Kick-off: prosthetic foot with a built-in vacuum pump

Our customer supplies leg components to orthopaedic workshops, which build them into complete prostheses. Many of their wearers walk slowly and indoors, and have sockets held on by vacuum. They dislike charging a pump and often forget to. We want a foot that makes the vacuum from walking alone.

Wearer and loads
- Wearers up to 100 kg. Heel and ball each take 1.2 times body weight in turn, so 1200 N.
- ISO 10328, level P5: 2240 N proof load, 3360 N ultimate load, 2 million cycles.

Vacuum
- At least 60 kPa below atmosphere in steady walking. The air path must stand 75 kPa.
- No battery and no charging.

Fit
- Leg side: the usual male pyramid, 16.8 mm across the top, 11.5 mm high, faces undercut by 15 degrees, on a dome of 25 mm radius. The workshop's receiver grips it with four set screws.
- Foot side: a bought shell for a 24 cm foot, with a cavity 220 mm long and 58 mm wide.
- No more than 75 mm from the top of the dome to the lowest point of the bare foot, so that it suits long stumps.
- The socket's hose has a 3 mm bore. The workshop decides on which side it leaves the foot.
- Bare foot no heavier than 550 g.

Use and service
- Sweat, rain and street grit get into the shell.
- A workshop must be able to change the pump's wearing parts with hand tools, without taking apart whatever carries the wearer.

Business
- 800 a year.
- Factory cost of 600 euros or less, and no more than 40,000 euros for tooling. Processes and suppliers are open.

# The design

I start with the levers. The shell lets the ball sit about 99 mm ahead of the leg's axis, so 1200 N there puts 1200 × 0.099 = 119 N m into the leg connection at every step. At the heel the load acts 42 mm behind the axis, which gives 50 N m. The ball case sizes the connection and the forefoot.

**What bends, and what it weighs**

The foot needs a toe spring and a heel spring. Steel leaves are cheap, but a steel leaf as stiff as a 50 GPa laminate is still 0.63 times as thick and over four times as dense. The toe spring would go from 70 g to about 188 g and the heel spring from 32 g to about 85 g. On a foot of about 440 g that breaks the 550 g limit. So both springs are carbon and glass in epoxy, moulded to drawing by a composites supplier.

The toe spring rises 15 degrees toward the heel and is bolted under an aluminium housing. I measure X along it toward the heel and Z square on it, from the point where the leg's axis meets its top. It is 4.2 mm thick at the root and 4.8 mm at the forefoot. The housing's underside curves away from it, at 400 mm radius from X 8 to X -36 and at 80 mm from there to the nose. The spring rolls up against that curve, so its free length shrinks as the load grows, and the housing is its end stop.

The heel spring, 4.5 mm thick, is screwed under the toe spring at X -63.2. The two screw holes are the hard place. Their lever to the ball is 38 mm, so the ultimate load brings 3360 × 0.038 = 128 N m. A plain 4.8 mm plate about 42 mm wide, less two 5.2 mm holes, has a section modulus of about 121 mm³ and would see 1050 MPa. I expect 700 MPa beside a hole. A keel of extra plies therefore takes the toe spring to 7 mm there. It nests in a trough of the heel spring, which keeps 2.3 mm at that point.

At heel strike the bare heel spring would carry 1200 × 46 mm = 55 N m at its root. On a section of 38 × 4.5² / 6 = 128 mm³ that is 430 MPa, and the toe spring would be bent backwards as well. A polyurethane wedge in the fork carries a 7 mm bumper. The bumper meets a steel washer under the toe spring's bolted root and sends most of the strike straight into the aluminium.

**Where the pump gets its stroke**

A piston needs a sliding seal, and grit and sweat ruin those. I take a rubber bladder in a 28 mm bore. The toe spring lifts 4.1 mm at X -47.5 in a step, and that is the drive.

Pushing the bladder up directly is simplest, but then the step blows air out and the return springs must do the sucking. At 75 kPa over the full bore that is up to 46 N of spring. A rocker turns the motion round, so body weight sucks and the springs only reset. Its arms are 8.8 mm to the roller and 12.1 mm to the link. At 30 degrees of swing, 4.1 mm of lift becomes 6.2 mm of bladder stroke.

The chamber then grows from about 0.57 to 2.1 cm³. That gives 101 × (1 - 0.57/2.1) = 74 kPa, or about 70 once the valves have taken their opening pressure. Dead volume decides this, so the cap's ceiling follows the membrane at 0.25 mm.

The roller needs at most 46 × 12 / 8.6 = 64 N, plus some 14 N for the return springs. Against 1200 N the wearer won't feel it. Two coils of 0.45 mm wire give 3 N each at rest and 6 N at full lift. At rest they still press the bladder up with 2 × 3.2 × 9.7 / 11 = 5.6 N, or about 9 kPa over the bore, to push the air out through the vent.

The rocker turns on a 4 mm pin in dry polymer bushings, since nobody will oil it. The roller is acetal, so it runs dry on its steel axle. The bladder is nitrile rubber, 0.8 mm thick from bead to bead. It rolls onto the round underside of its washer rather than over an edge.

**Fitting pump and leg into the height**

Stacking the leg connection on the pump gives a short foot. The pump needs about 30 mm and the connection's seat another 18, which puts the dome 48 mm above the spring and about 78 mm above the lowest point. That is over the limit. With the pump in the nose ahead of the leg's axis, the dome comes down to 35.5 mm.

A pyramid in one piece with the housing would save a joint. Its neck is 11.4 mm square, and 119 N m on 11.4³ / 6 = 247 mm³ is 480 MPa, which leaves aluminium 7075 nothing for the proof load. So it is a separate piece of hardened 420 stainless steel with an M20 x 1 boss. It is torqued to 120 N m onto a shim, and the shim's thickness is chosen so that the faces end up square to the foot. The torque gives about 43 kN. The shim alone stays pressed all round up to 43 kN × 3.25 mm = 140 N m, above the 119 of a step. At 100 N m, the low end of the torque's tolerance, that falls to 116, and the thread's flanks must take the last of a step. They can, for alone they stay shut up to 36 kN × 4.9 mm = 176 N m.

Three M6 bolts hold the toe spring with about 8 kN each. The spring's end keeps about 6 mm of laminate outside the rear bolt holes; 2 mm shorter and with corners of 16 mm radius instead of 12, it would keep less than 3. I estimate 2.2 kN of prying on the front one in a step.

**Making 800 a year**

Die-casting tools for housing and cap would eat most of the tooling money. The cast alloy would also be a poor nut for 43 kN. Both are milled from 7075-T6 and anodised, so inside corners get cutter radii and the pump's bore opens toward the cap. Tooling money goes where it must: the springs' moulds, an injection mould for the wedge and a compression mould for the bladder. The small metal pieces are turned or milled from 303 stainless. Bolts, dowels, bushings, O-rings, shims and duckbill valves are bought.

The only line is the air hose. Two equal ports face rearward, splayed 17 degrees and rising 20 from the toe spring's slope. Each takes the barb or the vent, and each valve can lie either way, so the workshop picks the side.

**Putting it together, and opening it again**

Shim and pyramid go in first, then the rocker with its roller and link, from below, and its pin from the side. The toe spring follows. Its two rear bolts are tightened before the front washer goes on, because that leaves no room for their socket. Next comes the heel spring with its bonded wedge. The rest of the pump enters from above: spring guides, coils, bladder and washer, then the cap with four M2.5 screws. The valves sit under the air fittings. A workshop reaches all of these without touching a spring bolt. The same goes for the roller and the bushings. With bladder, guides and pivot pin out, the rocker slides 8 mm toward the heel, tips upright as it slides on, and lifts out through the pump's bore. Upright it is 20.5 mm wide over its bushings and 10.4 mm deep over its roller, so 23 mm across the corners, and the bore has 28. Axle and bushings are then driven out with a punch.

**Check against the brief**

- 1200 N at heel and ball: to be tested. I estimate 380 MPa in the toe spring and 270 in the heel spring, against 1000 expected of the laminate.
- ISO 10328 P5: missed so far, because the margin at the screw holes is too thin, and to be tested before anyone walks on it. At the ultimate load I estimate 675 MPa at the screw holes against 700, a margin of 4%. A stride swings the toe spring by about a quarter of its strength, which should last 2 million cycles. All of this rests on an assumed laminate. The keel needs more plies, their number set by breaking drilled samples, while the heel spring keeps its 2.3 mm below them; that costs grams and some of the 9 mm of spare height. The plies also stiffen the toe spring where it drives the pump, so the roller's lift has to be worked out again with them. The proof load also puts 2240 × 0.099 = 222 N m into the pyramid. That is past the 140 at which its shim starts to open and even the 43 kN × 4.9 mm = 211 at which the thread's flanks do, and means 900 MPa in its neck if the dome takes no share. The ultimate load makes that 333 N m and about 1350 MPa. Before release the dome's share has to be worked out with the receiver, and the neck's fatigue with it. Unless that share brings the boss's proof moment below the 176 N m of the lowest torque, the boss needs a larger thread and a higher torque, since at the same torque a larger thread would open at the same moment.
- 60 kPa in walking: about 70 by calculation, to be tested. That is for a step of 1200 N; the lift and vacuum from a lighter wearer's slow step still have to be worked out. The air path at 75 kPa: to be tested for leaks.
- No battery or charging: met.
- Pyramid and dome: met, made to the given sizes.
- Shell cavity: met, at 197.5 mm long and about 52 mm wide.
- Height: met, 65.9 mm from the dome to the tips of the heel spring's screws, which are the lowest point.
- Mass: about 440 g, met on the estimate, to be weighed.
- Hose of 3 mm bore, on either side: met, with a 4 mm barb.
- Service: met for bladder, valves, guides, coils, roller and bushings, with both springs left in place.
- Sweat, rain and grit: to be tested. The rocker has 2.4 mm of roller lift to spare in a step, so grit up to that size passes under the roller. With the spring hard against the housing only about 1 mm is left. Zinc plating or blackening would not last in sweat, so the main bolts are stainless A4-100 and the screws of heel spring and cap stainless A4. If tightening overshoots by a quarter, clamping and prying at the ultimate load pull the front bolt with 1.25 × 8 + 2.8 × 2.2 = 16.2 kN, or 804 MPa where A4-100 yields at 800, and its countersunk head is weaker still. So the front bolt must grow to M8, with washer and holes to match, and pull tests in its washer must show that it holds.
- Cost: not costed, neither the foot against 600 euros nor the tooling against 40,000; both need suppliers' quotes. Milling instead of casting, bought small parts and one port design for both sides serve it.

The model below still lacks the keel's extra plies and the thicker front bolt, and its pyramid joint is not settled. All three hold up its release, because a wearer could fall.

design.py (build123d, millimetres) builds the pieces and their assembly, and ends with product, the parts list, where each made piece names the folder of its shop programs. Its other words: bodies: what moves as one, the first standing still; joins: how the copies of a body hold; joints: a tree, each at 0 in the pose drawn; lifts_off: kept on by its weight, or free to be pulled out; stops: copies that meet at the end of a range; loops: pins that close a linkage; couples: gears, screws, belts and cables; followers: pushed along until they touch; springs: their two ends; order: each copy with the way it comes from, and how far; show: about six seconds of the product at work; stands: false if it is held, hung or bolted down; mounted: what a wall, door or bench holds; flexes: a piece that bends as the hinge; bends: pressed aside as the other moves; part_of: the larger machine; carries: the load of its use; yearly: how many are made in a year; spec: the ratings, loads, sizes and flows of such a product; turn: leaves its place by turning. Part 1 of 2:

FILE: design.py
from functools import cache
from math import asin, atan2, cos, degrees, hypot, radians, sin, sqrt, tan

from build123d import *


# Two frames share the point where the pyramid's axis meets the top of the toe spring.
# Foot frame (springs, wedge): z along the pyramid, x toward the heel. Housing frame (all else): x along the spring's slope.
slope = 15
origin_z = 30.4

# Housing
width = 38
nose_x, nose_corner_r = -56.3, 7
taper_x, taper_r = -26, 95
tail_x, tail_corner_r = 40.5, 13
# The toe spring wraps onto the underside's long sweep at each step. Under overload it rolls on along the tighter one, and never reaches the nose's edge.
sweep_x, sweep_r, nose_sweep_x, nose_sweep_r = 8, 400, -36, 80
seam_z, seat_x = 27, -12
edge_break, lead_in = 0.25, 0.3  # the seam's edges; the mouth of each bore and the end of each spigot
flange_z, flange_fillet = 4.2, 1.5
waist_x0, waist_x1 = 7, 29
rib_width, rib_x, rib_corner_r = 26.4, 39, 4.5
blend_r, underside_r = 0.8, 0.5  # round the hump and the flange; round the face that lies on the toe spring
step_top, step_foot, step_end, step_r = (26, 24), (29.5, 16.3), (42, 9.8), 4
dome_z, dome_r, dome_flat_r = 35.5, 25, 10.5  # dome of the modular pyramid adapter
skirt_drop, skirt_angle, skirt_fillet = 7.6, 15, 5

# Pyramid: the four-sided male pyramid of modular leg components
pyramid_top, pyramid_h, pyramid_angle, pyramid_fillet = 16.8, 11.5, 15, 2
pyramid_crown_d, pyramid_waist_d, pyramid_waist_z, pyramid_crown_r, pyramid_flare_r = 19.9, 15.4, 1.4, 2.5, 2.5
boss_d, boss_pitch, boss_thread, boss_len, boss_nose_d = 20, 1, 12, 14.5, 18.5  # M20 x 1
# The boss is torqued onto a shim on the floor of its hole, at 120 +-20 N m. The shim is chosen, within 0.125 and in steps of 0.01, so that the faces then stand square.
# That gives 43 kN on the axis: the flanks stay shut to 210 N m of bending (a stride brings 119), and friction holds 105 N m of twist (the test brings 50).
shim_bore, shim_d, shim_t = 12, 18, 0.5  # DIN 988
nib_len, nib_play, nib_lead_in, nib_room_depth = 1.5, 0.2, 0.7, 3  # the nib under the boss centres the shim
drain_d, drain_offset = 6, 2.5  # lets air and threadlocker out from under the boss
boss_thread_depth, boss_floor = boss_thread + 1.5 * boss_pitch, boss_len + shim_t

# Bolts into the housing, screws through both springs
bolt_d, bolt_len, bolt_pitch, bolt_hole = 6, 20, 1, 6.2  # ISO 4017 M6, stainless A4-100
bolt_washer_d, bolt_washer_t = 12, 1  # DIN 988
front_bolt_x, rear_bolt_x, bolt_y = 20, 34, 8.5
bolts = [(front_bolt_x, 0), (rear_bolt_x, -bolt_y), (rear_bolt_x, bolt_y)]
# The front bolt (ISO 10642 M6, stainless A4-100) lies flush in a thick washer. That spreads its pull over the laminate, and is the anvil of the wedge's bumper.
anvil_d, anvil_t, anvil_edge_r, anvil_hole, sunk_head_d, sunk_depth = 20, 4, 1.5, 6.4, 13.44, 0.1
# The sleeves only pilot the spring. The bolts clamp the laminate itself, with 8 kN each: 110 MPa at most, a quarter of what it bears across its plies.
pilot_d, pilot_seat, collar_d, collar_seat, sleeve_play = 8, 1.2, 9.5, 2.2, 0.05
button_d, button_pitch, button_len, button_hole = 5, 0.8, 14, 5.2  # ISO 7380 M5
barrel_d, barrel_hole, barrel_len, nut_flange_d, nut_flange_t, nut_af, nut_h = 7, 7.2, 2, 10.5, 1, 8, 3  # barrel nut
button_x, button_y = -63.2, 8.5
buttons = [(button_x, -button_y), (button_x, button_y)]

# Toe spring, heel spring and wedge (foot frame)
toe_t, forefoot_t, heel_t, spring_edge_r = 4.2, 4.8, 4.5, 0.8
thick_x, thin_x, taper_blend_r = -40, 5, 300  # the toe spring tapers from its forefoot to its root
toe_tip_x, knee_x, knee_r, toe_rise = -142.5, -81, 110, 1.1
# A keel of extra plies under the toe spring carries the forefoot past the screw holes, and nests in a trough of the heel spring (x along the slope).
keel_t, keel_width, keel_flank, keel_edge_r = 7, 29, 35, 3
keel_front_x, keel_front_r, keel_rear_x, keel_end_x = -70, 80, -50, 5
trough_play, trough_end_x = 0.15, 15  # the trough seats the keel at the screws only
toe_edge = [(-45, width / 2), (-71, 22.1), (-99, 26), (-125, 18.8), (-136.5, 10.8), (toe_tip_x, 0)]  # half the sole, from the waist over the ball
toe_end_x, toe_corner_r = 43.5, 12  # the spring's end leaves 6 mm of laminate outside the rear bolt holes
heel_front_x, heel_front_width, heel_corner_r = -69, 43.5, 6
arch_x, arch_r, heel_fall = -21, 100, 3.9
heel_level_x, heel_level_r, heel_end_x, heel_round = 42, 200, 55, 26
wedge_x0, wedge_peak_x, wedge_floor_x, wedge_floor_t = -27, -15, -12, 1.5
bumper_x0, bumper_x1, bumper_h, bumper_r = 14, 25.4, 7, 3.4
notch_x, notch_width, notch_r = -20, 32.4, 3  # room in the wedge's tip for the keel

# Rocker, roller and link: (x, z) of the three pins
pivot, axle = (-41, 10), (-47.5, 4)
link_pin = (-30, 15)
pivot_d, pin_d = 4, 3
rocker_width, hub_r, rocker_end_r = 19, 4.5, 3.4
cam, cam_r, throat, throat_r = (-50.7, 5.7), 1.5, (-46.4, 6.5), 4.2  # the round tip of each cheek, which lifts a guide, and the relief behind it
fork_width, fork_step = 14, 5.5
roller_d, roller_width, roller_slot = 2 * axle[1], 6.3, 6.6
roller_reach, link_reach = 4.4, 6.5  # each slot's floor lies this far past its pin
bush_d, bush_len, bush_flange_d, bush_flange_t, bush_oversize = 5.5, 6, 9.5, 0.75, 0.04  # iglidur GFM-0405-06 in its H7 bore
pivot_head_d, pivot_pitch, pivot_head_len, pivot_head_y, pivot_tip_y = 5, 0.8, 6.6, -17.2, 15.5  # M5 head
pivot_key, pivot_key_depth, pivot_mouth = 2.5, 2.5, 0.25
link_d, link_t, link_slot, link_boss_d, link_neck_len = 8, 5, 5.2, 4.5, 2
link_head_d, link_head_t, link_head_r, link_end, link_end_r = 11, 1.4, 0.8, 3.3, 2
eye_d, eye_lead_in = 4.5, 0.2  # H7, for an iglidur GSM-0304-05
run_fit, press_fit = 0.03, 0.03

# Pump: bore, rocker slot, bladder, guides and return springs
pump_x = link_pin[0]
bore_d, bore_floor_z, bore_lead_in = 28, 7, 0.4
recess_d, shelf_z, groove_w, groove_z = 34, 20.4, 2, 19
slot_width, slot_x0, slot_x1, slot_z, slot_r = rocker_width + 2 * bush_flange_t + 0.2, -54.5, -23, 15.9, 2.7
# The membrane has one thickness from bead to bead, and rolls onto the washer's round underside. Both beads, with their blended roots, lie inside the clamps.
membrane_t, bladder_rise, chamber_gap = 0.8, 4, 0.25
brow_at, brow_r, foot_at, foot_r = 9.3, 8.5, 13.3, 3.5  # the membrane's two bends: how far from the axis, and their radii
bead_w, bead_squeeze, bead_r, bead_root_r = 1.3, 0.5, 0.4, 0.25
inner_bead_d, inner_bead_h, inner_bead_room, inner_bead_squeeze = 6.4, 0.6, 7.2, 0.3  # the bead round the bladder's hole is caught in a recess of the washer
# Only the membrane guides the washer, so its room in the cap is wide enough to take it in tilted and off centre.
clamp_d, clamp_t, clamp_land_d, clamp_roll_r, clamp_roll, clamp_room_d = 17, 2.6, 8.6, 5, 55, 18.8
rim_z = shelf_z + membrane_t
bladder_top_z = rim_z + bladder_rise
web_z, clamp_top_z = bladder_top_z - membrane_t, bladder_top_z + clamp_t
guide_x, guide_y = -51.5, 6.5
guides = [(guide_x, -guide_y), (guide_x, guide_y)]
# Each guide is a flat-footed cup round its coil. It never leaves its bore, and the rocker pushes it along its axis, on a line, with 30 MPa
guide_bore, guide_d, guide_len, guide_room, guide_floor_t, guide_edge = 6.5, 6.4, 13.6, 4.3, 1.5, 0.8
guide_pocket_d, guide_pocket_z = 6.8, 29.4
coil_d, coil_wire, coil_turns, coil_free, coil_seat_d, coil_seat_z = 4, 0.45, 22, 30, 4.3, 30

# Cap
cap_gap, ledge_z = 0.3, 30.2
crown_z, crown_r, crown_angle, crown_fillet = 31.3, 28, 20, 1.2
scoop_z, scoop_r, scoop_blend_r = 39.8, 13, 2
screw_d, screw_pitch, screw_len, screw_hole, screw_well_d, screw_well_depth, well_rim_r = 2.5, 0.45, 6, 2.7, 5, 1.5, 0.3  # M2.5 with a T9 recess
screw_dx, screw_dy = 13, 14.3
cap_screws = [(pump_x + i * screw_dx, j * screw_dy) for i in (-1, 1) for j in (-1, 1)]
port_at, port_splay = (-27.4, 8.5, 35.2), 17
port_d, port_pitch, port_depth = 6, 0.75, 10.4  # M6 x 0.75
seal_bore, seal_cord, seal_seat_d, seal_seat_depth = 5, 1, 6.5, 1.5
# Each valve's neck is pushed into its room, which holds, centres and seals it; the fitting then squeezes its flange by a fifth.
valve_d, valve_len, valve_neck_d, valve_neck_len = 2.6, 3.6, 3.2, 1.2
valve_flange_d, valve_flange_t, valve_squeeze = 4.5, 1.2, 0.25  # port depth and fitting length are each held to 0.03
valve_room_d, valve_room_len, valve_lead_in, airway_d = 3, 4.5, 0.2, 1.5

# Hose connector and vent: 5/16 inch hexagons of cold-drawn bar, tightened to 4 N m; barb for a hose of 3 mm bore
hex_af, hex_t = 7.94, 2.6
fitting_relief, fitting_thread, fitting_nose_d = 1.5, 8, 4.9
fitting_len = port_depth - valve_flange_t + valve_squeeze
barb_d, barb_neck_d, barb_tip_d, barb_neck_len, barb_len = 4, 3.2, 2.6, 3.8, 7.6
vent_crown_d, vent_crown_h = 7.4, 1.4

# Travel. A step lifts the roller 4.1 mm, turns the rocker 30 degrees and draws the bladder down 6.2 mm; with the spring hard on the housing it is 5.4 mm, 39 degrees and 8 mm.
# Link, cheeks and guides are free up to 46 degrees, so grit of 2.4 mm passes under the roller in a step, and of 1 mm with the spring hard on the housing.
# In a step the chamber grows from 0.57 to 2.1 cm3, with the membrane's bulge taken off; less the valves' opening pressure, that gives 70 kPa of vacuum and strains the membrane 16%.
# The heel's bumper meets its anvil at 8 degrees, and is squeezed from there on.
toe_flex_x, toe_flex = -29.5, 14
heel_flex_x, heel_flex = -4, 12.5
rocker_swing, roller_travel, bladder_stroke, link_swing, guide_travel = 46, 4.8, 9.5, 7, 8.3
user_newtons, stride_factor = 1000, 1.2  # the limit for this foot size is 100 kg

UP = (Align.CENTER, Align.CENTER, Align.MIN)
DOWN = (Align.CENTER, Align.CENTER, Align.MAX)
SLOPE = Rot(0, -slope, 0)
PYRAMID_PLANE = Plane(Rot(0, slope, 0) * Pos(0, 0, dome_z))


def rounded(*corners):
    """A polygon through (x, y), or (x, y, r) where the corner has a radius."""
    with BuildSketch() as sketch:
        with BuildLine():
            Polyline([c[:2] for c in corners], close=True)
        make_face()
        for x, y, r in (c for c in corners if len(c) == 3):
            fillet(sketch.vertices().sort_by_distance((x, y, 0))[0], r)
    return sketch.sketch


def hex_plan(across):
    with BuildSketch() as sketch:
        RegularPolygon(across / 2, 6, major_radius=False)
    return sketch.sketch


def tangent(a, ra, b, rb):
    """The line that touches the circles about a and b, with both on its left: its two ends."""
    run = hypot(b[0] - a[0], b[1] - a[1])
    ux, uy, s = (b[0] - a[0]) / run, (b[1] - a[1]) / run, (ra - rb) / run
    nx, ny = ux * s + uy * sqrt(1 - s * s), uy * s - ux * sqrt(1 - s * s)
    return (a[0] + ra * nx, a[1] + ra * ny), (b[0] + rb * nx, b[1] + rb * ny)


def drilled(d, depth, start=0):
    """Half section of a drilled hole from depth start on, with the 118 degree point."""
    return [(d / 2, -start), (d / 2, -depth), (0, -depth - d / 2 / tan(radians(59)))]


def turned(*corners):
    """The solid of a half section (r, z) about z."""
    with BuildPart() as solid:
        revolve(Plane.XZ * rounded(*corners), Axis.Z)
    return solid.part


def tap_depth(reach, pitch):
    return round(reach + 1.5 * pitch + 0.1, 1)


def tapped(d, pitch, reach):
    """A blind tapped hole down from z = 0 for a screw that reaches so far."""
    depth = tap_depth(reach, pitch)
    return turned((0, 0), (d / 2, 0), (d / 2, -depth), *drilled(d - pitch, tap_depth(depth, pitch), depth))


# ---------------------------------------------------------------- housing and cap

def plan(x0=nose_x - 1, x1=tail_x + 1):
    """Outline of housing and cap, or the stretch of it from x0 to x1."""
    side = width / 2
    nose_y = side - taper_r + sqrt(taper_r**2 - (nose_x - taper_x) ** 2)
    with BuildSketch() as sketch:
        with BuildLine():
            Polyline((taper_x, -side), (tail_x, -side), (tail_x, side), (taper_x, side))
            RadiusArc((taper_x, side), (nose_x, nose_y), -taper_r)
            Line((nose_x, nose_y), (nose_x, -nose_y))
            RadiusArc((nose_x, -nose_y), (taper_x, -side), -taper_r)
        make_face()
        fillet(sketch.vertices().group_by(Axis.X)[0], nose_corner_r)
        fillet(sketch.vertices().group_by(Axis.X)[-1], tail_corner_r)
        with Locations(((x0 + x1) / 2, 0)):
            Rectangle(x1 - x0, 2 * width, mode=Mode.INTERSECT)
    return sketch.sketch


def rib_plan():
    """Outline of the body above the flange: two S-curves draw its sides in to the tail."""
    side, half = width / 2, rib_width / 2
    with BuildSketch() as sketch:
        with BuildLine() as edge:
            Line((taper_x, side), (waist_x0, side))
            bulge = TangentArc((waist_x0, side), ((waist_x0 + waist_x1) / 2, (side + half) / 2), tangent=(1, 0))
            TangentArc(bulge @ 1, (waist_x1, half), tangent=bulge % 1)
            Line((waist_x1, half), (rib_x, half))
            mirror(edge.line, Plane.XZ)
            Line((rib_x, half), (rib_x, -half))
            Line((taper_x, side), (taper_x, -side))
        make_face()
        fillet(sketch.vertices().group_by(Axis.X)[-1], rib_corner_r)
    return sketch.sketch


def dome_section():
    """Half section of dome and skirt, from the dome's top down."""
    centre = -sqrt(dome_r**2 - dome_flat_r**2)
    foot, far = (sqrt(dome_r**2 - (centre + skirt_drop) ** 2), -skirt_drop), 80
    with BuildSketch() as sketch:
        with BuildLine():
            RadiusArc((dome_flat_r, 0), foot, dome_r)
            Polyline(foot, (far, foot[1] - (far - foot[0]) * tan(radians(skirt_angle))), (far, -far), (0, -far), (0, 0), (dome_flat_r, 0))
        make_face()
        fillet(sketch.vertices().sort_by_distance((*foot, 0))[0], skirt_fillet)
    return sketch.sketch


def step_section():
    """What is cut from the top of the tail, seen from the side."""
    return rounded(step_top, (*step_foot, step_r), step_end, (step_end[0], step_top[1]))


def slot_plan():
    """The rocker's slot through the floor of the pump."""
    return rounded(*[(x, y * slot_width / 2, slot_r) for x, y in ((slot_x0, -1), (slot_x1, -1), (slot_x1, 1), (slot_x0, 1))])


def sweep_line():
    """The underside's two arcs, from the flat to just past the nose."""
    turn = asin((sweep_x - nose_sweep_x) / sweep_r)
    with BuildLine() as line:
        long = JernArc((sweep_x, 0), (-1, 0), sweep_r, -degrees(turn))
        JernArc(long @ 1, long % 1, nose_sweep_r, -degrees(asin(sin(turn) + (nose_sweep_x - nose_x + 1) / nose_sweep_r) - turn))
    return line.wire()


@cache
def hump():
    """The body behind the cap: dome, skirt and stepped tail, with a blend round its top."""
    with BuildPart() as body:
        extrude(rib_plan(), 2 * dome_z)
        revolve(PYRAMID_PLANE.location * (Plane.XZ * dome_section()), Axis(PYRAMID_PLANE.origin, PYRAMID_PLANE.z_dir), mode=Mode.INTERSECT)
        extrude(Plane.XZ * step_section(), width, both=True, mode=Mode.SUBTRACT)
        split(bisect_by=Plane.YZ.offset(seat_x))
        walls = [f for f in body.faces() if abs(f.normal_at().Z) < 1e-3]
        fillet([e for f in walls for e in f.edges() if abs(e.tangent_at(0.5).Z) < 0.99 and e.center().Z > flange_z], blend_r)
    return body.part


bolt_reach = bolt_len + sunk_depth - anvil_t - toe_t
screw_seat_z = ledge_z - screw_well_depth
screw_reach = seam_z - screw_seat_z + screw_len


@cache
def housing_body():
    """Hump on its flange, nose, and the swept underside, with their edges blended."""
    with BuildPart() as nose:
        extrude(plan(), seam_z)
        chamfer(nose.faces().sort_by(Axis.Z)[-1].edges(), edge_break)
        split(bisect_by=Plane.YZ.offset(seat_x), keep=Keep.BOTTOM)
    with BuildPart() as housing:
        add(hump())
        Box(4 * width, 2 * width, flange_z, align=UP)
        fillet(housing.faces().filter_by(Plane.XY).sort_by(Axis.Z)[1].inner_wires()[0].edges().filter_by(lambda e: e.center().X > waist_x0), flange_fillet)
        extrude(plan(x0=seat_x), 2 * dome_z, mode=Mode.INTERSECT)
        add(nose.part)
        with BuildSketch(Plane.XZ):
            with BuildLine():
                add(sweep_line())
                Polyline(sweep_line() @ 1, ((sweep_line() @ 1).X, 0), (sweep_x, 0))
            make_face()
        extrude(amount=width, both=True, mode=Mode.SUBTRACT)
        walls = [f for f in housing.faces() if abs(f.normal_at().Z) < 1e-3 and f.bounding_box().min.Z < flange_z / 2]
        rims = ShapeList(e for f in walls for e in f.edges() if abs(e.tangent_at(0.5).Z) < 0.9)
        fillet(rims.filter_by(lambda e: e.center().X > waist_x0 and flange_z / 2 < e.center().Z < 2 * flange_z), blend_r)
        underside = housing.faces().filter_by(lambda f: f.normal_at().Z < -0.9)
        fillet(underside.edges().filter_by(lambda e: abs(e.center().Y) > 1 or not nose_x + 1 < e.center().X < tail_x - 1), underside_r)
    return housing.part


@cache
def make_housing():
    with BuildPart() as housing:
        add(housing_body())
        # Pump bore with the bladder's groove, rocker slot and guide bores
        lip_r, wall_r = recess_d / 2 - groove_w, recess_d / 2
        with Locations((pump_x, 0, 0)):
            add(turned((0, bore_floor_z), (bore_d / 2, bore_floor_z), (bore_d / 2, shelf_z - bore_lead_in), (bore_d / 2 + bore_lead_in, shelf_z), (lip_r, shelf_z), (lip_r, groove_z),
                       (wall_r, groove_z), (wall_r, seam_z - lead_in), (wall_r + lead_in, seam_z), (0, seam_z)), mode=Mode.SUBTRACT)
        extrude(slot_plan(), slot_z, mode=Mode.SUBTRACT)
        with Locations(*[(x, y, seam_z) for x, y in guides]):
            CounterSinkHole(guide_bore / 2, guide_bore / 2 + lead_in, seam_z, 90)
        with Locations(*[(x, y, seam_z) for x, y in cap_screws]):
            add(tapped(screw_d, screw_pitch, screw_reach), mode=Mode.SUBTRACT)
        # Pivot: tapped in the near wall, reamed and blind in the far one
        with Locations(Pos(pivot[0], 0, pivot[1]) * Rot(-90, 0, 0)):
            mouth = pivot_head_d / 2 + pivot_mouth
            add(turned((0, -width), (mouth, -width), (mouth, pivot_head_y - pivot_mouth), (pivot_head_d / 2, pivot_head_y), (pivot_head_d / 2, 0), (pivot_d / 2, 0), (pivot_d / 2, pivot_tip_y - 0.5),
                       (pivot_d / 2 - 0.1, pivot_tip_y - 0.5), (pivot_d / 2 - 0.1, pivot_tip_y), (0, pivot_tip_y)), mode=Mode.SUBTRACT)
        # Bolt holes with seats for the sleeves
        with Locations(*[Pos(x, y) * Rot(180, 0, 0) for x, y in bolts]):
            add(tapped(bolt_d, bolt_pitch, bolt_reach), mode=Mode.SUBTRACT)
            CounterSinkHole(collar_d / 2, collar_d / 2 + lead_in, collar_seat, 90)
        with Locations(*bolts[1:]):
            Cylinder(bolt_d / 2, seam_z, align=UP, mode=Mode.SUBTRACT)
        # The pyramid's thread and seat, and the drain below it
        with Locations(PYRAMID_PLANE):
            depth, core, room = boss_thread_depth, (boss_d - boss_pitch) / 2, (shim_bore + nib_play) / 2
            add(turned((0, 1), (boss_d / 2, 1), (boss_d / 2, -depth), (core, -depth), (core, -boss_floor), (room, -boss_floor), (room, -boss_floor - nib_room_depth),
                       (0, -boss_floor - nib_room_depth)), mode=Mode.SUBTRACT)
            with Locations((-drain_offset, 0, 0)):
                Hole(drain_d / 2, 2 * dome_z)
    return housing.part


def port_plane(side):
    """The face of the port on that side (-1 near, 1 far), with z along the fitting."""
    return Plane(Pos(port_at[0], side * port_at[1], port_at[2]) * Rot(0, 0, side * port_splay) * Rot(0, 90 - crown_angle, 0))


def valve_room():
    """The drilled room for a valve's neck and bill, down from z = 0."""
    return turned((0, 0), (valve_room_d / 2 + valve_lead_in, 0), *drilled(valve_room_d, valve_room_len, valve_lead_in))


def airway(side):
    """Where the passage from the chamber meets the end of that port's valve room."""
    return port_plane(side).from_local_coords((0, 0, airway_d / 2 + 0.2 - port_depth - valve_room_len))


def air_slot(side):
    """Middle and outer end of the slot that leads that passage into the washer's room, so that the membrane cannot shut it."""
    outer = Vector(airway(side).X - pump_x, airway(side).Y)
    return [Vector(pump_x, 0) + outer.normalized() * r for r in (clamp_room_d / 2 - airway_d, outer.length)]


CROWN_PLANE = Plane(Pos(nose_x, 0, crown_z) * Rot(0, 90 - crown_angle, 0) * Pos(crown_r, 0, 0))
ceiling_z = clamp_top_z + chamber_gap
spigot_d = recess_d - 0.1
head_room_d, head_room_z = 5.6, clamp_top_z + 1.8  # over the bladder screw


def chamber_dish():
    """Half section of the dish that follows the membrane."""
    top = bladder_top_z + chamber_gap
    return rounded((0, top), (brow_at + chamber_gap, top, brow_r + membrane_t), (foot_at + membrane_t / 2, rim_z, foot_r - membrane_t / 2),
                   (spigot_d / 2, rim_z), (spigot_d / 2, shelf_z), (0, shelf_z))


@cache
def make_cap():
    with BuildPart() as rear:
        for side in (-1, 1):
            with Locations(port_plane(side)):
                Box(3 * width, 3 * width, width, align=UP)
        split(bisect_by=Plane.XY.offset(ledge_z))
    with BuildPart() as cap:
        # Crown, port faces, ledge and scoop
        extrude(Plane.XY.offset(seam_z) * plan(x1=seat_x - cap_gap), seam_z)
        chamfer(cap.faces().sort_by(Axis.Z)[0].edges(), edge_break)
        with Locations(CROWN_PLANE):
            Cylinder(crown_r, 4 * width, mode=Mode.INTERSECT)
        crown = cap.faces().sort_by(Axis.Z)[-1]
        fillet(crown.edges().filter_by(lambda e: e.center().X < seat_x - 1 and abs(e.center().Y) > 1 or e.center().X < nose_x + 0.1), crown_fillet)
        with Locations(Pos(pump_x, 0, scoop_z + scoop_r) * Rot(0, 90, 0)):
            Cylinder(scoop_r, width, mode=Mode.SUBTRACT)
        fillet(cap.edges(Select.LAST).filter_by(GeomType.BSPLINE), scoop_blend_r)
        add(rear.part, mode=Mode.SUBTRACT)
        # Spigot that squeezes the bead, and the chamber
        spigot_r = spigot_d / 2
        with Locations((pump_x, 0, 0)):
            add(turned((0, rim_z), (spigot_r - lead_in, rim_z), (spigot_r, rim_z + lead_in), (spigot_r, seam_z), (0, seam_z)))
        revolve(Plane.XZ.shift_origin((pump_x, 0, 0)) * chamber_dish(), Axis((pump_x, 0, 0), (0, 0, 1)), mode=Mode.SUBTRACT)
        with Locations((pump_x, 0, rim_z)):
            Cylinder(clamp_room_d / 2, ceiling_z - rim_z, align=UP, mode=Mode.SUBTRACT)
            Cylinder(head_room_d / 2, head_room_z - rim_z, align=UP, mode=Mode.SUBTRACT)
        # Pockets for the guides, spring seats and screw holes
        with Locations(*[(x, y, seam_z) for x, y in guides]):
            Cylinder(guide_pocket_d / 2, guide_pocket_z - seam_z, align=UP, mode=Mode.SUBTRACT)
            Cylinder(coil_seat_d / 2, coil_seat_z - seam_z, align=UP, mode=Mode.SUBTRACT)
        with Locations(*[(x, y, screw_seat_z) for x, y in cap_screws]):
            Cylinder(screw_well_d / 2, seam_z, align=UP, mode=Mode.SUBTRACT)
            fillet([e for e in cap.edges(Select.LAST) if e.is_closed and e.center().Z > screw_seat_z], well_rim_r)
            Hole(screw_hole / 2, seam_z)
        # Two like ports: seal seat, thread, valve seat, valve room, passage and slot
        depth, core = tap_depth(fitting_thread, port_pitch), (port_d - port_pitch) / 2
        for side in (-1, 1):
            with Locations(port_plane(side)):
                add(turned((0, 0), (seal_seat_d / 2 + lead_in, 0), (seal_seat_d / 2, -lead_in), (seal_seat_d / 2, -seal_seat_depth), (port_d / 2, -seal_seat_depth), (port_d / 2, -depth), (core, -depth),
                           (core, -port_depth), (0, -port_depth)), mode=Mode.SUBTRACT)
                with Locations((0, 0, -port_depth)):
                    add(valve_room(), mode=Mode.SUBTRACT)
            with Locations(airway(side)):
                Cylinder(airway_d / 2, seam_z, align=DOWN, mode=Mode.SUBTRACT)
            with BuildSketch(Plane.XY.offset(rim_z)):
                SlotCenterPoint(*air_slot(side), airway_d)
            extrude(amount=ceiling_z - rim_z, mode=Mode.SUBTRACT)
    return cap.part


def pyramid_section():
    """Half section of the turned blank; z = 0 is the top of the dome."""
    r, nose, nib, end = boss_d / 2, boss_nose_d / 2, (shim_bore - nib_play) / 2, -boss_len - nib_len
    return rounded((0, end), (nib - nib_lead_in, end), (nib, end + nib_lead_in), (nib, -boss_len), (nose - lead_in, -boss_len), (nose, lead_in - boss_len),
                   (nose, nose - r - boss_thread + 0.1), (r, 0.1 - boss_thread), (r, 0),
                   (pyramid_waist_d / 2, pyramid_waist_z, pyramid_flare_r), (pyramid_crown_d / 2, pyramid_h, pyramid_crown_r), (0, pyramid_h))


# The root of one of the four faces; z runs up the face, x out along the floor
pyramid_face_len = 10.4
FACE_ROOT = Pos(pyramid_top / 2, 0, pyramid_h) * Rot(0, pyramid_angle, 0) * Pos(0, 0, -pyramid_face_len)


@cache
def make_pyramid():
    with BuildPart() as notch:
        extrude(Plane(FACE_ROOT).location * (Plane.XZ * rounded((0, 0, pyramid_fillet), (boss_d, 0), (boss_d, boss_d), (0, boss_d))), boss_d, both=True)
    with BuildPart() as pyramid:
        revolve(Plane.XZ * pyramid_section(), Axis.Z)
        with PolarLocations(0, 4):
            add(notch.part, mode=Mode.SUBTRACT)
    return pyramid.part


# ---------------------------------------------------------------- springs and wedge (foot frame)

def under_slope(x, depth):
    """The point at x that lies depth below the straight top of the toe spring."""
    return x, x * tan(radians(slope)) - depth / cos(radians(slope))


def toe_line(share):
    """Corners of the toe spring's side view: 0 is its top, 1 its underside."""
    knee = under_slope(knee_x, 0)
    drop = forefoot_t * share
    shift = drop * tan(radians(slope / 2))
    reach = toe_tip_x - 30
    taper = [(*under_slope(thin_x, toe_t), taper_blend_r), (*under_slope(thick_x, forefoot_t), taper_blend_r)] if share else []
    return [under_slope(tail_x + 30, toe_t * share), *taper, (knee_x + shift, knee[1] - drop, knee_r + drop), (reach, knee[1] - drop + (knee_x - reach) * tan(radians(toe_rise)))]


def heel_line(share):
    """Corners of the heel spring's side view, share of the way from its top to its underside."""
    depth = heel_t * share
    crown = under_slope(arch_x + depth * sin(radians(slope - heel_fall) / 2), forefoot_t + depth)
    level = crown[1] - (heel_level_x - crown[0]) * tan(radians(heel_fall))
    return [under_slope(heel_front_x - 30, forefoot_t + depth), (*crown, arch_r - depth), (heel_level_x, level, heel_level_r + depth), (heel_end_x + 30, level)]


def beside(line, z):
    """The side view of all that lies between a spring's line and the level z."""
    return rounded(*line, (line[-1][0], z), (line[0][0], z))


def leaf(outline, line):
    """A spring: its outline cut from its curved plate, with the edges rounded."""
    with BuildPart() as spring:
        extrude(outline, 2 * width, both=True)
        extrude(Plane.XZ * rounded(*line(0), *line(1)[::-1]), width, both=True, mode=Mode.INTERSECT)
        walls = [f for f in spring.faces() if abs(f.normal_at().Z) < 0.01]
        fillet([e for f in walls for e in f.edges() if abs(e.tangent_at(0.5).Z) < 0.9], spring_edge_r)
    return spring.part


@cache
def keel(end_x=keel_end_x, play=0):
    """The keel in the housing's frame. Its ends and the tops of its flanks run out inside the toe spring."""
    turn, run_out, inside = radians(28), 22, -toe_t / 2
    corner = keel_front_x - keel_front_r * tan(turn / 2)
    line = [(end_x + 5, 5 * (keel_t - toe_t) / (end_x - keel_rear_x) - toe_t), (keel_rear_x, -keel_t, taper_blend_r), (corner, -keel_t, keel_front_r),
            (corner - run_out, run_out * tan(turn) - keel_t)]
    with BuildPart() as rib:
        extrude(Plane.XZ * rounded(*line, (knee_x, inside), (line[0][0], inside)), width / 2 - 1, both=True)
        for side in (-1, 1):
            flank = Plane.XZ.offset(-side * (keel_width / 2 + play)) * beside(line, -width)
            extrude(flank, keel_t, (0, side * cos(radians(keel_flank)), sin(radians(keel_flank))), both=True, mode=Mode.SUBTRACT)
        fillet([e for e in rib.edges() if abs(abs(e.center().Y) - keel_width / 2 - play) < 1e-3], keel_edge_r)
    return rib.part


@cache
def toe_blank():
    """The toe spring's plate."""
    with BuildSketch() as outline:
        with BuildLine() as edge:
            Spline(toe_edge, tangents=((-1, 0), (0, -1)))
            Line(toe_edge[0], (toe_end_x, width / 2))
            mirror(edge.line, Plane.XZ)
            Line((toe_end_x, width / 2), (toe_end_x, -width / 2))
        make_face()
        fillet(outline.vertices().group_by(Axis.X)[-1], toe_corner_r)
    return leaf(outline.sketch, toe_line)


@cache
def make_toe_spring():
    with BuildPart() as spring:
        add(toe_blank())
        with Locations(SLOPE):
            add(keel())
        with Locations(*[SLOPE * Pos(x, y) for x, y in bolts]):
            CounterBoreHole(bolt_hole / 2, pilot_d / 2, pilot_seat, 2 * toe_t)
        with Locations(*[SLOPE * Pos(x, y) for x, y in buttons]):
            Hole(button_hole / 2, 2 * keel_t)
    return spring.part


@cache
def heel_blank():
    """The heel spring's plate."""
    with BuildSketch() as outline:
        with BuildLine() as edge:
            TangentArc(toe_edge[0], (heel_front_x, heel_front_width / 2), tangent=(-1, 0))
            Line(toe_edge[0], (heel_end_x - heel_round, width / 2))
            EllipticalCenterArc((heel_end_x - heel_round, 0), heel_round, width / 2, start_angle=0, arc_size=90)
            mirror(edge.line, Plane.XZ)
            Line((heel_front_x, heel_front_width / 2), (heel_front_x, -heel_front_width / 2))
        make_face()
        fillet(outline.vertices().group_by(Axis.X)[0], heel_corner_r)
    return leaf(outline.sketch, heel_line)


@cache
def make_heel_spring():
    with BuildPart() as spring:
        add(heel_blank())
        with Locations(SLOPE):
            add(keel(trough_end_x, trough_play), mode=Mode.SUBTRACT)
        with Locations(*[SLOPE * Pos(x, y, -keel_t) for x, y in buttons]):
            Hole(barrel_hole / 2, 2 * heel_t)
    return spring.part


def heel_top(x):
    """Height of the heel spring's top behind its arch."""
    return heel_line(0)[1][1] - (x - arch_x) * tan(radians(heel_fall))


wedge_width = width - spring_edge_r


@cache
def make_heel_wedge():
    bumper_z, low = heel_top(bumper_x1) + bumper_h, heel_top(bumper_x1) - 2
    with BuildPart() as wedge:
        section = rounded((wedge_x0, low), (bumper_x1 + 0.1, low), (bumper_x1 - 0.6, bumper_z, bumper_r + 0.6), (bumper_x0 + 3, bumper_z, bumper_r),
                          (bumper_x0, heel_top(bumper_x0) + wedge_floor_t, 1), (wedge_floor_x, heel_top(wedge_floor_x) + wedge_floor_t - 0.3, 1),
                          under_slope(wedge_peak_x, toe_t), under_slope(wedge_x0, toe_t))
        extrude(Plane.XZ * section, wedge_width / 2, both=True)
        extrude(Plane.XZ * beside(heel_line(0), -width), width, both=True, mode=Mode.SUBTRACT)
        extrude(Plane.XZ * beside(toe_line(1), width), width, both=True, mode=Mode.SUBTRACT)
        with Locations(SLOPE):
            add(keel(), mode=Mode.SUBTRACT)
        with BuildSketch(), Locations((notch_x, 0)):
            RectangleRounded(width, notch_width, notch_r, align=(Align.MAX, Align.CENTER))
        extrude(amount=width, both=True, mode=Mode.SUBTRACT)
    return wedge.part


def anvil_section():
    """z = 0 is the face that bears on the toe spring."""
    hole, r, sink = anvil_hole / 2, anvil_d / 2, sunk_head_d / 2 + sunk_depth
    return rounded((hole, 0), (r, 0, anvil_edge_r), (r, anvil_t, anvil_edge_r), (sink, anvil_t), (hole, anvil_t + hole - sink))


def make_anvil_washer():
    with BuildPart() as washer:
        revolve(Plane.XZ * anvil_section(), Axis.Z)
    return washer.part


def nut_section():
    """z = 0 is the face that bears on the heel spring; the barrel stands in its hole."""
    bore, barrel, flange = button_d / 2, barrel_d / 2, nut_flange_d / 2
    return rounded((bore, -barrel_len), (barrel - lead_in, -barrel_len), (barrel, lead_in - barrel_len), (barrel, 0), (flange, 0), (flange, nut_h), (bore, nut_h))


@cache
def make_spring_nut():
    with BuildPart() as nut:
        revolve(Plane.XZ * nut_section(), Axis.Z)
        with BuildSketch(Plane.XY.offset(nut_flange_t)):
            Circle(nut_flange_d)
            add(hex_plan(nut_af), mode=Mode.SUBTRACT)
        extrude(amount=nut_h, mode=Mode.SUBTRACT)
    return nut.part


# ---------------------------------------------------------------- pump mechanism (housing frame)

def rocker_section():
    """Side view of the rocker."""
    belly = tangent(axle, rocker_end_r, link_pin, rocker_end_r)
    back = tangent(link_pin, rocker_end_r, pivot, hub_r)
    neck = tangent(pivot, hub_r, throat, 0)
    brow = tangent(throat, 0, cam, cam_r)
    chin = tangent(cam, cam_r, axle, rocker_end_r)
    with BuildSketch() as sketch:
        with BuildLine():
            Line(*belly)
            TangentArc(belly[1], back[0], tangent=Vector(belly[1]) - Vector(belly[0]))
            Line(*back)
            RadiusArc(back[1], neck[0], -hub_r)
            Polyline(neck[0], throat, brow[1])
            RadiusArc(brow[1], chin[0], -cam_r)
            Line(*chin)
            RadiusArc(chin[1], belly[0], -rocker_end_r)
        make_face()
        fillet(sketch.vertices().sort_by_distance((*throat, 0))[0], throat_r)
    return sketch.sketch


def arm(pin):
    """Direction and length of the rocker's arm from the pivot to that pin."""
    return degrees(atan2(pin[1] - pivot[1], pin[0] - pivot[0])), hypot(pin[0] - pivot[0], pin[1] - pivot[1])


rocker_slots = [(axle, roller_slot, roller_reach), (link_pin, link_slot, link_reach)]


@cache
def make_rocker():
    """Lies on its side: x and y are the housing's x and z."""
    ahead = (Align.MIN, Align.CENTER, Align.CENTER)
    with BuildPart() as rocker:
        extrude(rocker_section(), rocker_width / 2, both=True)
        for pin, slot, reach in rocker_slots:
            angle, length = arm(pin)
            with Locations(Pos(*pivot) * Rot(0, 0, angle) * Pos(length - reach, 0)):
                Box(width, width, slot, align=ahead, mode=Mode.SUBTRACT)
        with Locations(*[Pos(*pivot) * Rot(0, 0, arm(link_pin)[0]) * Pos(fork_step, 0, side * (fork_width + rocker_width) / 2) for side in (-1, 1)]):
            Box(width, width, rocker_width, align=ahead, mode=Mode.SUBTRACT)
        for centre, d, length in ((pivot, bush_d, rocker_width), (axle, pin_d - press_fit, rocker_width), (link_pin, pin_d - press_fit, fork_width)):
            with Locations(*[Pos(*centre) * Rot(turn, 0, 0) * Pos(0, 0, length / 2) for turn in (0, 180)]):
                CounterSinkHole(d / 2, d / 2 + lead_in, length, 90)
    return rocker.part


def pivot_pin_section():
    """z = 0 is the face of the head; the pin points down."""
    r, pin, length = pivot_head_d / 2, (pivot_d - run_fit) / 2, pivot_tip_y - pivot_head_y
    return rounded((0, 0), (r - 0.5, 0), (r, -0.5), (r, r - pin - pivot_head_len), (pin, -pivot_head_len), (pin, 1 - length), (pin - 0.4, -length), (0, -length))


@cache
def make_pivot_pin():
    with BuildPart() as pin:
        revolve(Plane.XZ * pivot_pin_section(), Axis.Z)
        add(turned((0, 0), *drilled(pivot_key, pivot_key_depth + 0.5)), mode=Mode.SUBTRACT)
        with BuildSketch():
            RegularPolygon(pivot_key / 2, 6, major_radius=False)
        extrude(amount=-pivot_key_depth, mode=Mode.SUBTRACT)
    return pin.part


def roller_section():
    bore, r = pin_d / 2 + 0.05, roller_d / 2
    return rounded((bore, 0), (r - lead_in, 0), (r, lead_in), (r, roller_width - lead_in), (r - lead_in, roller_width), (bore, roller_width))


def make_roller():
    with BuildPart() as roller:
        revolve(Plane.XZ * roller_section(), Axis.Z)
    return roller.part


def sleeve_section():
    """z = 0 is the top of the toe spring; the collar stands in the housing, and the pilot in the spring's counterbore."""
    bore, pilot, collar = bolt_hole / 2, pilot_d / 2 - sleeve_play, (collar_d - sleeve_play) / 2
    top, end = collar_seat, 2 * sleeve_play - pilot_seat
    return rounded((bore, end), (pilot - lead_in, end), (pilot, end + lead_in), (pilot, 0), (collar, 0), (collar, top - lead_in), (collar - lead_in, top), (bore, top))


def make_bolt_sleeve():
    with BuildPart() as sleeve:
        revolve(Plane.XZ * sleeve_section(), Axis.Z)
    return sleeve.part


def clamp_section():
    """z = 0 is the face that bears on the bladder; the recess seats on the link's boss."""
    hole, room, r = screw_hole / 2, inner_bead_room / 2, clamp_d / 2
    corner = clamp_land_d / 2 + clamp_roll_r * tan(radians(clamp_roll / 2))
    return rounded((hole, inner_bead_h), (room, inner_bead_h), (room, 0, bead_r), (corner, 0, clamp_roll_r), (r, (r - corner) * tan(radians(clamp_roll))), (r, clamp_t), (hole, clamp_t))


def make_bladder_washer():
    with BuildPart() as washer:
        revolve(Plane.XZ * clamp_section(), Axis.Z)
    return washer.part


link_head_z = web_z - link_pin[1]
link_top_z = bladder_top_z + inner_bead_h - link_pin[1]
bladder_screw_reach = screw_len - clamp_t + inner_bead_h


def link_section():
    """z = 0 is the link pin."""
    r, head, under = link_d / 2, link_head_d / 2, link_head_z - link_head_t
    return rounded((0, -link_end), (r, -link_end, link_end_r), (r, under, 0.5), (head, under, 0.4), (head, link_head_z, link_head_r), (link_boss_d / 2, link_head_z),
                   (link_boss_d / 2, link_top_z), (0, link_top_z))


link_flat_z = link_head_z - link_head_t - link_neck_len


@cache
def make_link():
    with BuildPart() as link:
        revolve(Plane.XZ * link_section(), Axis.Z)
        with Locations(*[(0, side * (link_t + link_d) / 2, link_flat_z) for side in (-1, 1)]):
            Box(2 * link_d, link_d, 3 * link_d, align=DOWN, mode=Mode.SUBTRACT)
        with Locations(Rot(90, 0, 0) * Pos(0, 0, link_t / 2)):
            CounterSinkHole(eye_d / 2, eye_d / 2 + eye_lead_in, link_t, 90)
        with Locations((0, 0, link_top_z)):
            add(tapped(screw_d, screw_pitch, bladder_screw_reach), mode=Mode.SUBTRACT)
    return link.part


def membrane_line(up):
    """The membrane's two bends, that far above the middle of its wall."""
    shift, middle = up * tan(atan2(bladder_rise, foot_at - brow_at) / 2), rim_z - membrane_t / 2
    return [(brow_at + shift, middle + bladder_rise + up, brow_r + up), (foot_at + shift, middle + up, foot_r - up)]


def bladder_section():
    """Half section as moulded: both beads stand a little higher than their room."""
    bead_in, bead_out, bead_top = (recess_d - groove_w - bead_w) / 2, (recess_d - groove_w + bead_w) / 2, rim_z + bead_squeeze
    hole, hub, hub_top = link_boss_d / 2, inner_bead_d / 2, bladder_top_z + inner_bead_h + inner_bead_squeeze
    return rounded((hole, web_z), (hole, hub_top, bead_r), (hub, hub_top, bead_r), (hub, bladder_top_z, bead_r), *membrane_line(membrane_t / 2),
                   (bead_in + bead_root_r / 2, rim_z, bead_root_r), (bead_in + bead_root_r, bead_top, bead_root_r), (bead_out, bead_top, bead_r), (bead_out, groove_z, bead_r),
                   (bead_in, groove_z, bead_r), (bead_in, shelf_z, bead_root_r), *membrane_line(-membrane_t / 2)[::-1])


@cache
def make_bladder():
    with BuildPart() as bladder:
        revolve(Plane.XZ * bladder_section(), Axis.Z)
    return bladder.part


guide_z = cam[1] + cam_r
coil_foot = guide_z + guide_floor_t
coil_len = round(coil_seat_z - coil_foot, 2)


def guide_section():
    """z = 0 is the flat foot that bears on the rocker."""
    r, room = guide_d / 2, guide_room / 2
    return rounded((0, 0), (r - guide_edge, 0), (r, guide_edge), (r, guide_len - lead_in), (r - lead_in, guide_len), (room + lead_in, guide_len),
                   (room, guide_len - lead_in), (room, guide_floor_t), (0, guide_floor_t))


@cache
def make_spring_guide():
    with BuildPart() as guide:
        revolve(Plane.XZ * guide_section(), Axis.Z)
    return guide.part


def make_return_spring():
    with BuildPart() as coil:
        Cylinder(coil_d / 2, coil_len, align=UP)
        Cylinder(coil_d / 2 - coil_wire, coil_len, align=UP, mode=Mode.SUBTRACT)
    return coil.part


# ---------------------------------------------------------------- air fittings: z = 0 is the port's face

hex_corner_r = hex_af / 2 / cos(radians(30))
hose_connector_top = [(barb_neck_d / 2, hex_t), (barb_neck_d / 2, hex_t + barb_neck_len), (barb_d / 2, hex_t + barb_neck_len),
                      (barb_d / 2, hex_t + barb_neck_len + 0.3), (barb_tip_d / 2, hex_t + barb_len), (0, hex_t + barb_len)]
exhaust_vent_top = [(vent_crown_d / 2, hex_t), (vent_crown_d / 2, hex_t + vent_crown_h, 1), (0, hex_t + vent_crown_h)]


def fitting_section(top):
    r, nose, relief, flat = port_d / 2, fitting_nose_d / 2, seal_bore / 2, hex_af / 2 - 0.05
    return rounded((0, -fitting_len), (nose - 0.2, -fitting_len), (nose, 0.2 - fitting_len), (nose, -fitting_thread), (r, r - nose - fitting_thread),
                   (r, -fitting_relief), (relief, -fitting_relief), (relief, 0), (hex_corner_r + 0.1, 0), (hex_corner_r + 0.1, hex_t - 0.5), (flat, hex_t), *top)


def fitting(top):
    with BuildPart() as part:
        with BuildSketch():
            RegularPolygon(hex_af / 2, 6, major_radius=False)
        extrude(amount=2 * fitting_len, both=True)
        revolve(Plane.XZ * fitting_section(top), Axis.Z, mode=Mode.INTERSECT)
        Cylinder(airway_d / 2, 4 * fitting_len, mode=Mode.SUBTRACT)
        with Locations(Pos(0, 0, -fitting_len) * Rot(180, 0, 0)):
            add(valve_room(), mode=Mode.SUBTRACT)
    return part.part


@cache
def make_hose_connector():
    return fitting(hose_connector_top)


@cache
def make_exhaust_vent():
    return fitting(exhaust_vent_top)


# ---------------------------------------------------------------- bought parts

def make_check_valve():
    """A duckbill: the flange stands on z = 0, and air passes upward through the lips."""
    top, neck, wall = valve_flange_t + valve_len, valve_flange_t + valve_neck_len, 0.35

    def bill(r, lips):
        with BuildPart() as solid:
            Cylinder(r, top, align=UP)
            extrude(Plane.XZ * rounded((-valve_d, 0), (valve_d, 0), (r, neck), (lips, top), (-lips, top), (-r, neck)), valve_d, both=True, mode=Mode.INTERSECT)
        return solid.part

    with BuildPart() as valve:
        Cylinder(valve_flange_d / 2, valve_flange_t, align=UP)
        add(turned((0, 0), (valve_neck_d / 2, 0), (valve_neck_d / 2, neck - lead_in), (valve_d / 2, neck), (0, neck)))
        add(bill(valve_d / 2, 0.05 + wall))
        add(bill(valve_d / 2 - wall, 0.05), mode=Mode.SUBTRACT)
    return valve.part


def make_port_seal():
    with BuildPart() as seal:
        Torus((seal_bore + seal_cord) / 2, seal_cord / 2)
    return seal.part


def make_pivot_bushing():
    """The underside of the flange is z = 0."""
    bore, r, end = pivot_d / 2 + 0.01, (bush_d + bush_oversize) / 2, bush_flange_t - bush_len
    return turned((bore, bush_flange_t), (bush_flange_d / 2, bush_flange_t), (bush_flange_d / 2, 0), (r, 0), (r, end + 0.4), (r - 0.2, end), (bore, end))

def make_link_bushing():
    bore, r, half = pin_d / 2 + 0.01, (eye_d + bush_oversize) / 2, link_t / 2
    return turned((bore, half), (r, half), (r, 0.4 - half), (r - 0.2, -half), (bore, -half))


def dowel(length):
    return turned((0, 0), (pin_d / 2 - lead_in, 0), (pin_d / 2, lead_in), (pin_d / 2, length - lead_in), (pin_d / 2 - lead_in, length), (0, length))


axle_len = rocker_width - 1


def make_roller_axle():
    return dowel(axle_len)


def make_link_pin():
    return dowel(fork_width)


def button_screw(d, length, head_d, head_h, recess):
    with BuildPart() as screw:
        with BuildSketch(Plane.XZ):
            with BuildLine():
                Polyline((0.42 * d, head_h), (0, head_h), (0, -length), (0.38 * d, -length), (d / 2, 0.12 * d - length), (d / 2, 0), (head_d / 2, 0), (head_d / 2, 0.2 * head_h))
                RadiusArc((head_d / 2, 0.2 * head_h), (0.42 * d, head_h), -0.5 * head_d)
            make_face()
        revolve(axis=Axis.Z)
        extrude(Plane.XY.offset(head_h) * recess, -0.7 * head_h, mode=Mode.SUBTRACT)
    return screw.part


def torx_plan(across):
    with BuildSketch() as sketch:
        Circle(across / 2)
        with PolarLocations(0.535 * across, 6):
            Circle(0.18 * across, mode=Mode.SUBTRACT)
    return sketch.sketch


def make_spring_screw():
    return button_screw(button_d, button_len, 9.5, 2.75, torx_plan(3.95))  # T20


def make_pump_screw():
    return button_screw(screw_d, screw_len, 4.7, 1.4, torx_plan(2.58))  # T9


def make_bladder_screw():
    return make_pump_screw()


def make_pyramid_shim():
    return turned((shim_bore / 2, 0), (shim_d / 2, 0), (shim_d / 2, shim_t), (shim_bore / 2, shim_t))


def hexagon(across, height):
    corner = across / 2 / cos(radians(30))
    edge = (corner - across / 2) * tan(radians(30)) + 0.1
    with BuildPart() as nut:
        with BuildSketch():
            RegularPolygon(across / 2, 6, major_radius=False)
        extrude(amount=height)
        add(turned((0, 0), (across / 2 - 0.1, 0), (corner + 0.05, edge), (corner + 0.05, height - edge), (across / 2 - 0.1, height), (0, height)), mode=Mode.INTERSECT)
    return nut.part


def make_housing_bolt():
    with BuildPart() as bolt:
        add(hexagon(10, 4))
        add(turned((0, 0), (bolt_d / 2, 0), (bolt_d / 2, 0.6 - bolt_len), (bolt_d / 2 - 0.6, -bolt_len), (0, -bolt_len)))
    return bolt.part


def make_front_bolt():
    """z = 0 is the face of the countersunk head."""
    r, head = bolt_d / 2, sunk_head_d / 2
    with BuildPart() as bolt:
        add(turned((0, 0), (head, 0), (r, r - head), (r, 0.6 - bolt_len), (r - 0.6, -bolt_len), (0, -bolt_len)))
        extrude(hex_plan(4), -2.2, mode=Mode.SUBTRACT)
    return bolt.part


def make_bolt_washer():
    bore, r = bolt_d / 2 + 0.05, bolt_washer_d / 2
    return turned((bore, 0), (r, 0), (r, bolt_washer_t), (bore, bolt_washer_t))


# ---------------------------------------------------------------- assembly

FOOT = Pos(0, 0, origin_z)
ANKLE = FOOT * SLOPE
ACROSS, OVER = Rot(90, 0, 0), Rot(180, 0, 0)


def at(x, y, z, frame=ANKLE):
    return [round(v, 3) for v in (frame * Pos(x, y, z)).position]


def way(x, y, z, frame=ANKLE):
    return [round(v, 5) for v in (frame * Pos(x, y, z)).position - frame.position]


def on_pin(pin, y=0):
    return ANKLE * Pos(pin[0], y, pin[1])


INLET, EXHAUST = ANKLE * port_plane(1).location, ANKLE * port_plane(-1).location

if __name__ == "__main__":
    bolt, bolt_washer, sleeve = make_housing_bolt(), make_bolt_washer(), make_bolt_sleeve()
    spring_screw, nut = make_spring_screw(), make_spring_nut()
    pump_screw, bushing, coil, valve, seal = make_pump_screw(), make_pivot_bushing(), make_return_spring(), make_check_valve(), make_port_seal()
    assembly = Compound(children=[
        ANKLE * make_housing(),  # Housing-1
        FOOT * Pos(0, 0, dome_z) * make_pyramid(),  # Pyramid-1
        FOOT * Pos(0, 0, dome_z - boss_floor) * make_pyramid_shim(),  # Pyramid shim-1
        ANKLE * make_cap(),  # Cap-1
        FOOT * make_toe_spring(),  # Toe spring-1
        FOOT * make_heel_spring(),  # Heel spring-1
        FOOT * make_heel_wedge(),  # Heel wedge-1
        *[ANKLE * Pos(x, y) * sleeve for x, y in bolts],  # Bolt sleeve
        *[ANKLE * Pos(x, y, -toe_t) * OVER * bolt_washer for x, y in bolts[1:]],  # Bolt washer
        *[ANKLE * Pos(x, y, -toe_t - bolt_washer_t) * OVER * bolt for x, y in bolts[1:]],  # Housing bolt
        ANKLE * Pos(front_bolt_x, 0, -toe_t) * OVER * make_anvil_washer(),  # Anvil washer-1
        ANKLE * Pos(front_bolt_x, 0, sunk_depth - toe_t - anvil_t) * OVER * make_front_bolt(),  # Front bolt-1
        *[ANKLE * Pos(x, y, 0) * spring_screw for x, y in buttons],  # Spring screw
        *[ANKLE * Pos(x, y, -forefoot_t - heel_t) * OVER * nut for x, y in buttons],  # Spring nut
        ANKLE * ACROSS * make_rocker(),  # Rocker-1
        *[on_pin(pivot, side * rocker_width / 2) * Rot(-side * 90, 0, 0) * bushing for side in (-1, 1)],  # Pivot bushing
        on_pin(pivot, pivot_head_y) * ACROSS * make_pivot_pin(),  # Pivot pin-1
        on_pin(axle, roller_width / 2) * ACROSS * make_roller(),  # Roller-1
        on_pin(axle, axle_len / 2) * ACROSS * make_roller_axle(),  # Roller axle-1
        on_pin(link_pin, fork_width / 2) * ACROSS * make_link_pin(),  # Link pin-1
        on_pin(link_pin) * make_link(),  # Link-1
        on_pin(link_pin) * ACROSS * make_link_bushing(),  # Link bushing-1
        ANKLE * Pos(pump_x, 0, 0) * make_bladder(),  # Bladder-1
        ANKLE * Pos(pump_x, 0, bladder_top_z) * make_bladder_washer(),  # Bladder washer-1
        *[ANKLE * Pos(x, y, screw_seat_z) * pump_screw for x, y in cap_screws],  # Pump screw
        ANKLE * Pos(pump_x, 0, clamp_top_z) * make_bladder_screw(),  # Bladder screw-1
        *[ANKLE * Pos(x, y, guide_z) * make_spring_guide() for x, y in guides],  # Spring guide
        *[ANKLE * Pos(x, y, coil_foot) * coil for x, y in guides],  # Return spring
        INLET * Pos(0, 0, valve_flange_t - port_depth) * OVER * valve,  # Check valve-1
        EXHAUST * Pos(0, 0, -port_depth) * valve,  # Check valve-2
        *[port * Pos(0, 0, -seal_seat_depth / 2) * seal for port in (INLET, EXHAUST)],  # Port seal
        INLET * make_hose_connector(),  # Hose connector-1
        EXHAUST * make_exhaust_vent(),  # Exhaust vent-1
    ])


def copies(name, count):
    return [f"{name}-{k + 1}" for k in range(count)]


def thread(male, d, pitch, start, end):
    return {"male": male, "d": d, "pitch": pitch, "from": list(start), "to": list(end)}


def put(names, direction, travel):
    return {"put": names if isinstance(names, list) else [names], "from": direction, "travel": travel}


ABOVE, BELOW, NEAR, FAR = way(0, 0, 1), way(0, 0, -1), [0, -1, 0], [0, 1, 0]
fitting_threads = [thread(True, port_d, port_pitch, (0, 0, -fitting_relief), (0, 0, -fitting_thread))]
heel_root = (heel_flex_x, 0, heel_top(heel_flex_x) - heel_t / 2)
step_newtons = stride_factor * user_newtons
LAMINATE = "carbon fibre and glass epoxy laminate"

product = {
    "name": "Prosthetic foot with vacuum pump",
    "yearly": 800,
    "pieces": {
        "Housing": {"folder": "housing", "material": "aluminium 7075-T6", "finish": "black anodised",
                    "threads": [thread(False, boss_d, boss_pitch, PYRAMID_PLANE.origin, PYRAMID_PLANE.from_local_coords((0, 0, -boss_thread))),
                                thread(False, pivot_head_d, pivot_pitch, (pivot[0], pivot_head_y, pivot[1]), (pivot[0], -slot_width / 2, pivot[1]))]},
        "Cap": {"folder": "cap", "material": "aluminium 7075-T6", "finish": "black anodised",
                "threads": [thread(False, port_d, port_pitch, *(port_plane(side).from_local_coords((0, 0, -z)) for z in (seal_seat_depth, fitting_thread))) for side in (-1, 1)]},
        "Pyramid": {"folder": "pyramid", "material": "stainless steel 420", "finish": "stainless steel", "threads": [thread(True, boss_d, boss_pitch, (0, 0, 0), (0, 0, -boss_thread))]},
        # Both springs are woven S-glass and carbon in epoxy, 60% fibre, four fifths of it lengthwise, cured in matched moulds: 50 GPa, 1000 MPa or more in bending, 700 beside a hole.
        # At 1200 N, and at the proof and ultimate loads of ISO 10328 P5 (2240 and 3360 N), the toe spring works at 380, 600 and 810 MPa, at its screw holes at 245, 455 and 675,
        # and the heel spring at 270, 360 and 515. A stride swings the toe spring by 265 MPa each way, about a quarter of its strength, which such laminates bear for 2 million cycles.
        "Toe spring": {"bought": "laminated toe spring, size 24, firmness for 82 to 100 kg, moulded to drawing", "material": LAMINATE, "finish": "black plastic", "grams": 70},
        "Heel spring": {"bought": "laminated heel spring, size 24, firmness for 82 to 100 kg, moulded to drawing", "material": LAMINATE, "finish": "black plastic", "grams": 32},
        # Polyurethane of 95 Shore A: its bumper gives 1 mm in a step and 1.8 mm under the ultimate load, and the heel spring stays clear of the rear bolts.
        "Heel wedge": {"folder": "heel_wedge", "material": "TPU", "finish": "black rubber"},
        "Bolt sleeve": {"folder": "bolt_sleeve", "material": "stainless steel 303", "finish": "blackened steel"},
        "Anvil washer": {"folder": "anvil_washer", "material": "stainless steel 303", "finish": "blackened steel"},
        "Spring nut": {"folder": "spring_nut", "material": "stainless steel 303", "finish": "blackened steel",
                       "threads": [thread(False, button_d, button_pitch, (0, 0, -barrel_len), (0, 0, nut_h))]},
        "Rocker": {"folder": "rocker", "material": "stainless steel 303", "finish": "stainless steel"},
        "Pivot pin": {"folder": "pivot_pin", "material": "stainless steel 303", "finish": "stainless steel",
                      "threads": [thread(True, pivot_head_d, pivot_pitch, (0, 0, 0), (0, 0, -pivot_head_len))]},
        "Roller": {"folder": "roller", "material": "acetal (POM)", "finish": "white plastic"},
        "Link": {"folder": "link", "material": "stainless steel 303", "finish": "stainless steel"},
        "Bladder": {"folder": "bladder", "material": "rubber NBR", "finish": "grey rubber"},  # 80 Shore A
        "Bladder washer": {"folder": "bladder_washer", "material": "stainless steel 303", "finish": "stainless steel"},
        "Spring guide": {"folder": "spring_guide", "material": "acetal (POM)", "finish": "white plastic"},
        "Return spring": {"folder": "return_spring", "material": "stainless steel 304", "finish": "stainless steel"},
        "Hose connector": {"folder": "hose_connector", "material": "stainless steel 303", "finish": "stainless steel", "threads": fitting_threads},
        "Exhaust vent": {"folder": "exhaust_vent", "material": "stainless steel 303", "finish": "stainless steel", "threads": fitting_threads},
        # Sweat gets at all bolts and screws: the three M6 are A4-100, the rest A4
        "Housing bolt": {"bought": f"ISO4017 M{bolt_d}x{bolt_len}", "material": "stainless steel 316", "finish": "stainless steel"},
        "Front bolt": {"bought": f"ISO10642 M{bolt_d}x{bolt_len}", "material": "stainless steel 316", "finish": "stainless steel"},
        "Bolt washer": {"bought": f"hardened shim washer {bolt_d} x {bolt_washer_d} x {bolt_washer_t} (DIN 988)", "material": "stainless spring steel 301", "finish": "blackened steel", "grams": 0.7},
        "Pyramid shim": {"bought": f"precision shim ring {shim_bore} x {shim_d} x {shim_t} (DIN 988), graded in steps of 0.01", "material": "stainless spring steel 301", "finish": "stainless steel", "grams": 0.6},
        "Spring screw": {"bought": f"ISO7380 M{button_d}x{button_len}", "material": "stainless steel 316", "finish": "stainless steel"},
        "Pump screw": {"bought": f"ISO7380 M{screw_d}x{screw_len}", "material": "stainless steel 316", "finish": "stainless steel"},
        "Bladder screw": {"bought": f"ISO7380 M{screw_d}x{screw_len}", "material": "stainless steel 316", "finish": "stainless steel"},  # A4: it stands in the socket's damp air
        "Roller axle": {"bought": f"hardened dowel pin {pin_d} m6 x {axle_len} (ISO 8734 C1)", "material": "stainless steel 420", "finish": "stainless steel", "grams": 1},
        "Link pin": {"bought": f"hardened dowel pin {pin_d} m6 x {fork_width} (ISO 8734 C1)", "material": "stainless steel 420", "finish": "stainless steel", "grams": 0.8},
        "Port seal": {"bought": f"ORING {seal_bore}x{seal_cord}"},
        "Pivot bushing": {"bought": "flanged polymer plain bearing 4 x 5.5 x 6 (iglidur GFM-0405-06)", "material": "PA6-GF30", "finish": "dark grey plastic", "grams": 0.15},
        "Link bushing": {"bought": "polymer plain bearing 3 x 4.5 x 5 (iglidur GSM-0304-05)", "material": "PA6-GF30", "finish": "dark grey plastic", "grams": 0.06},
        "Check valve": {"bought": f"silicone duckbill check valve for a {valve_room_d} mm bore, flange {valve_flange_d} x {valve_flange_t} mm", "material": "silicone", "finish": "white rubber", "grams": 0.03},
    },
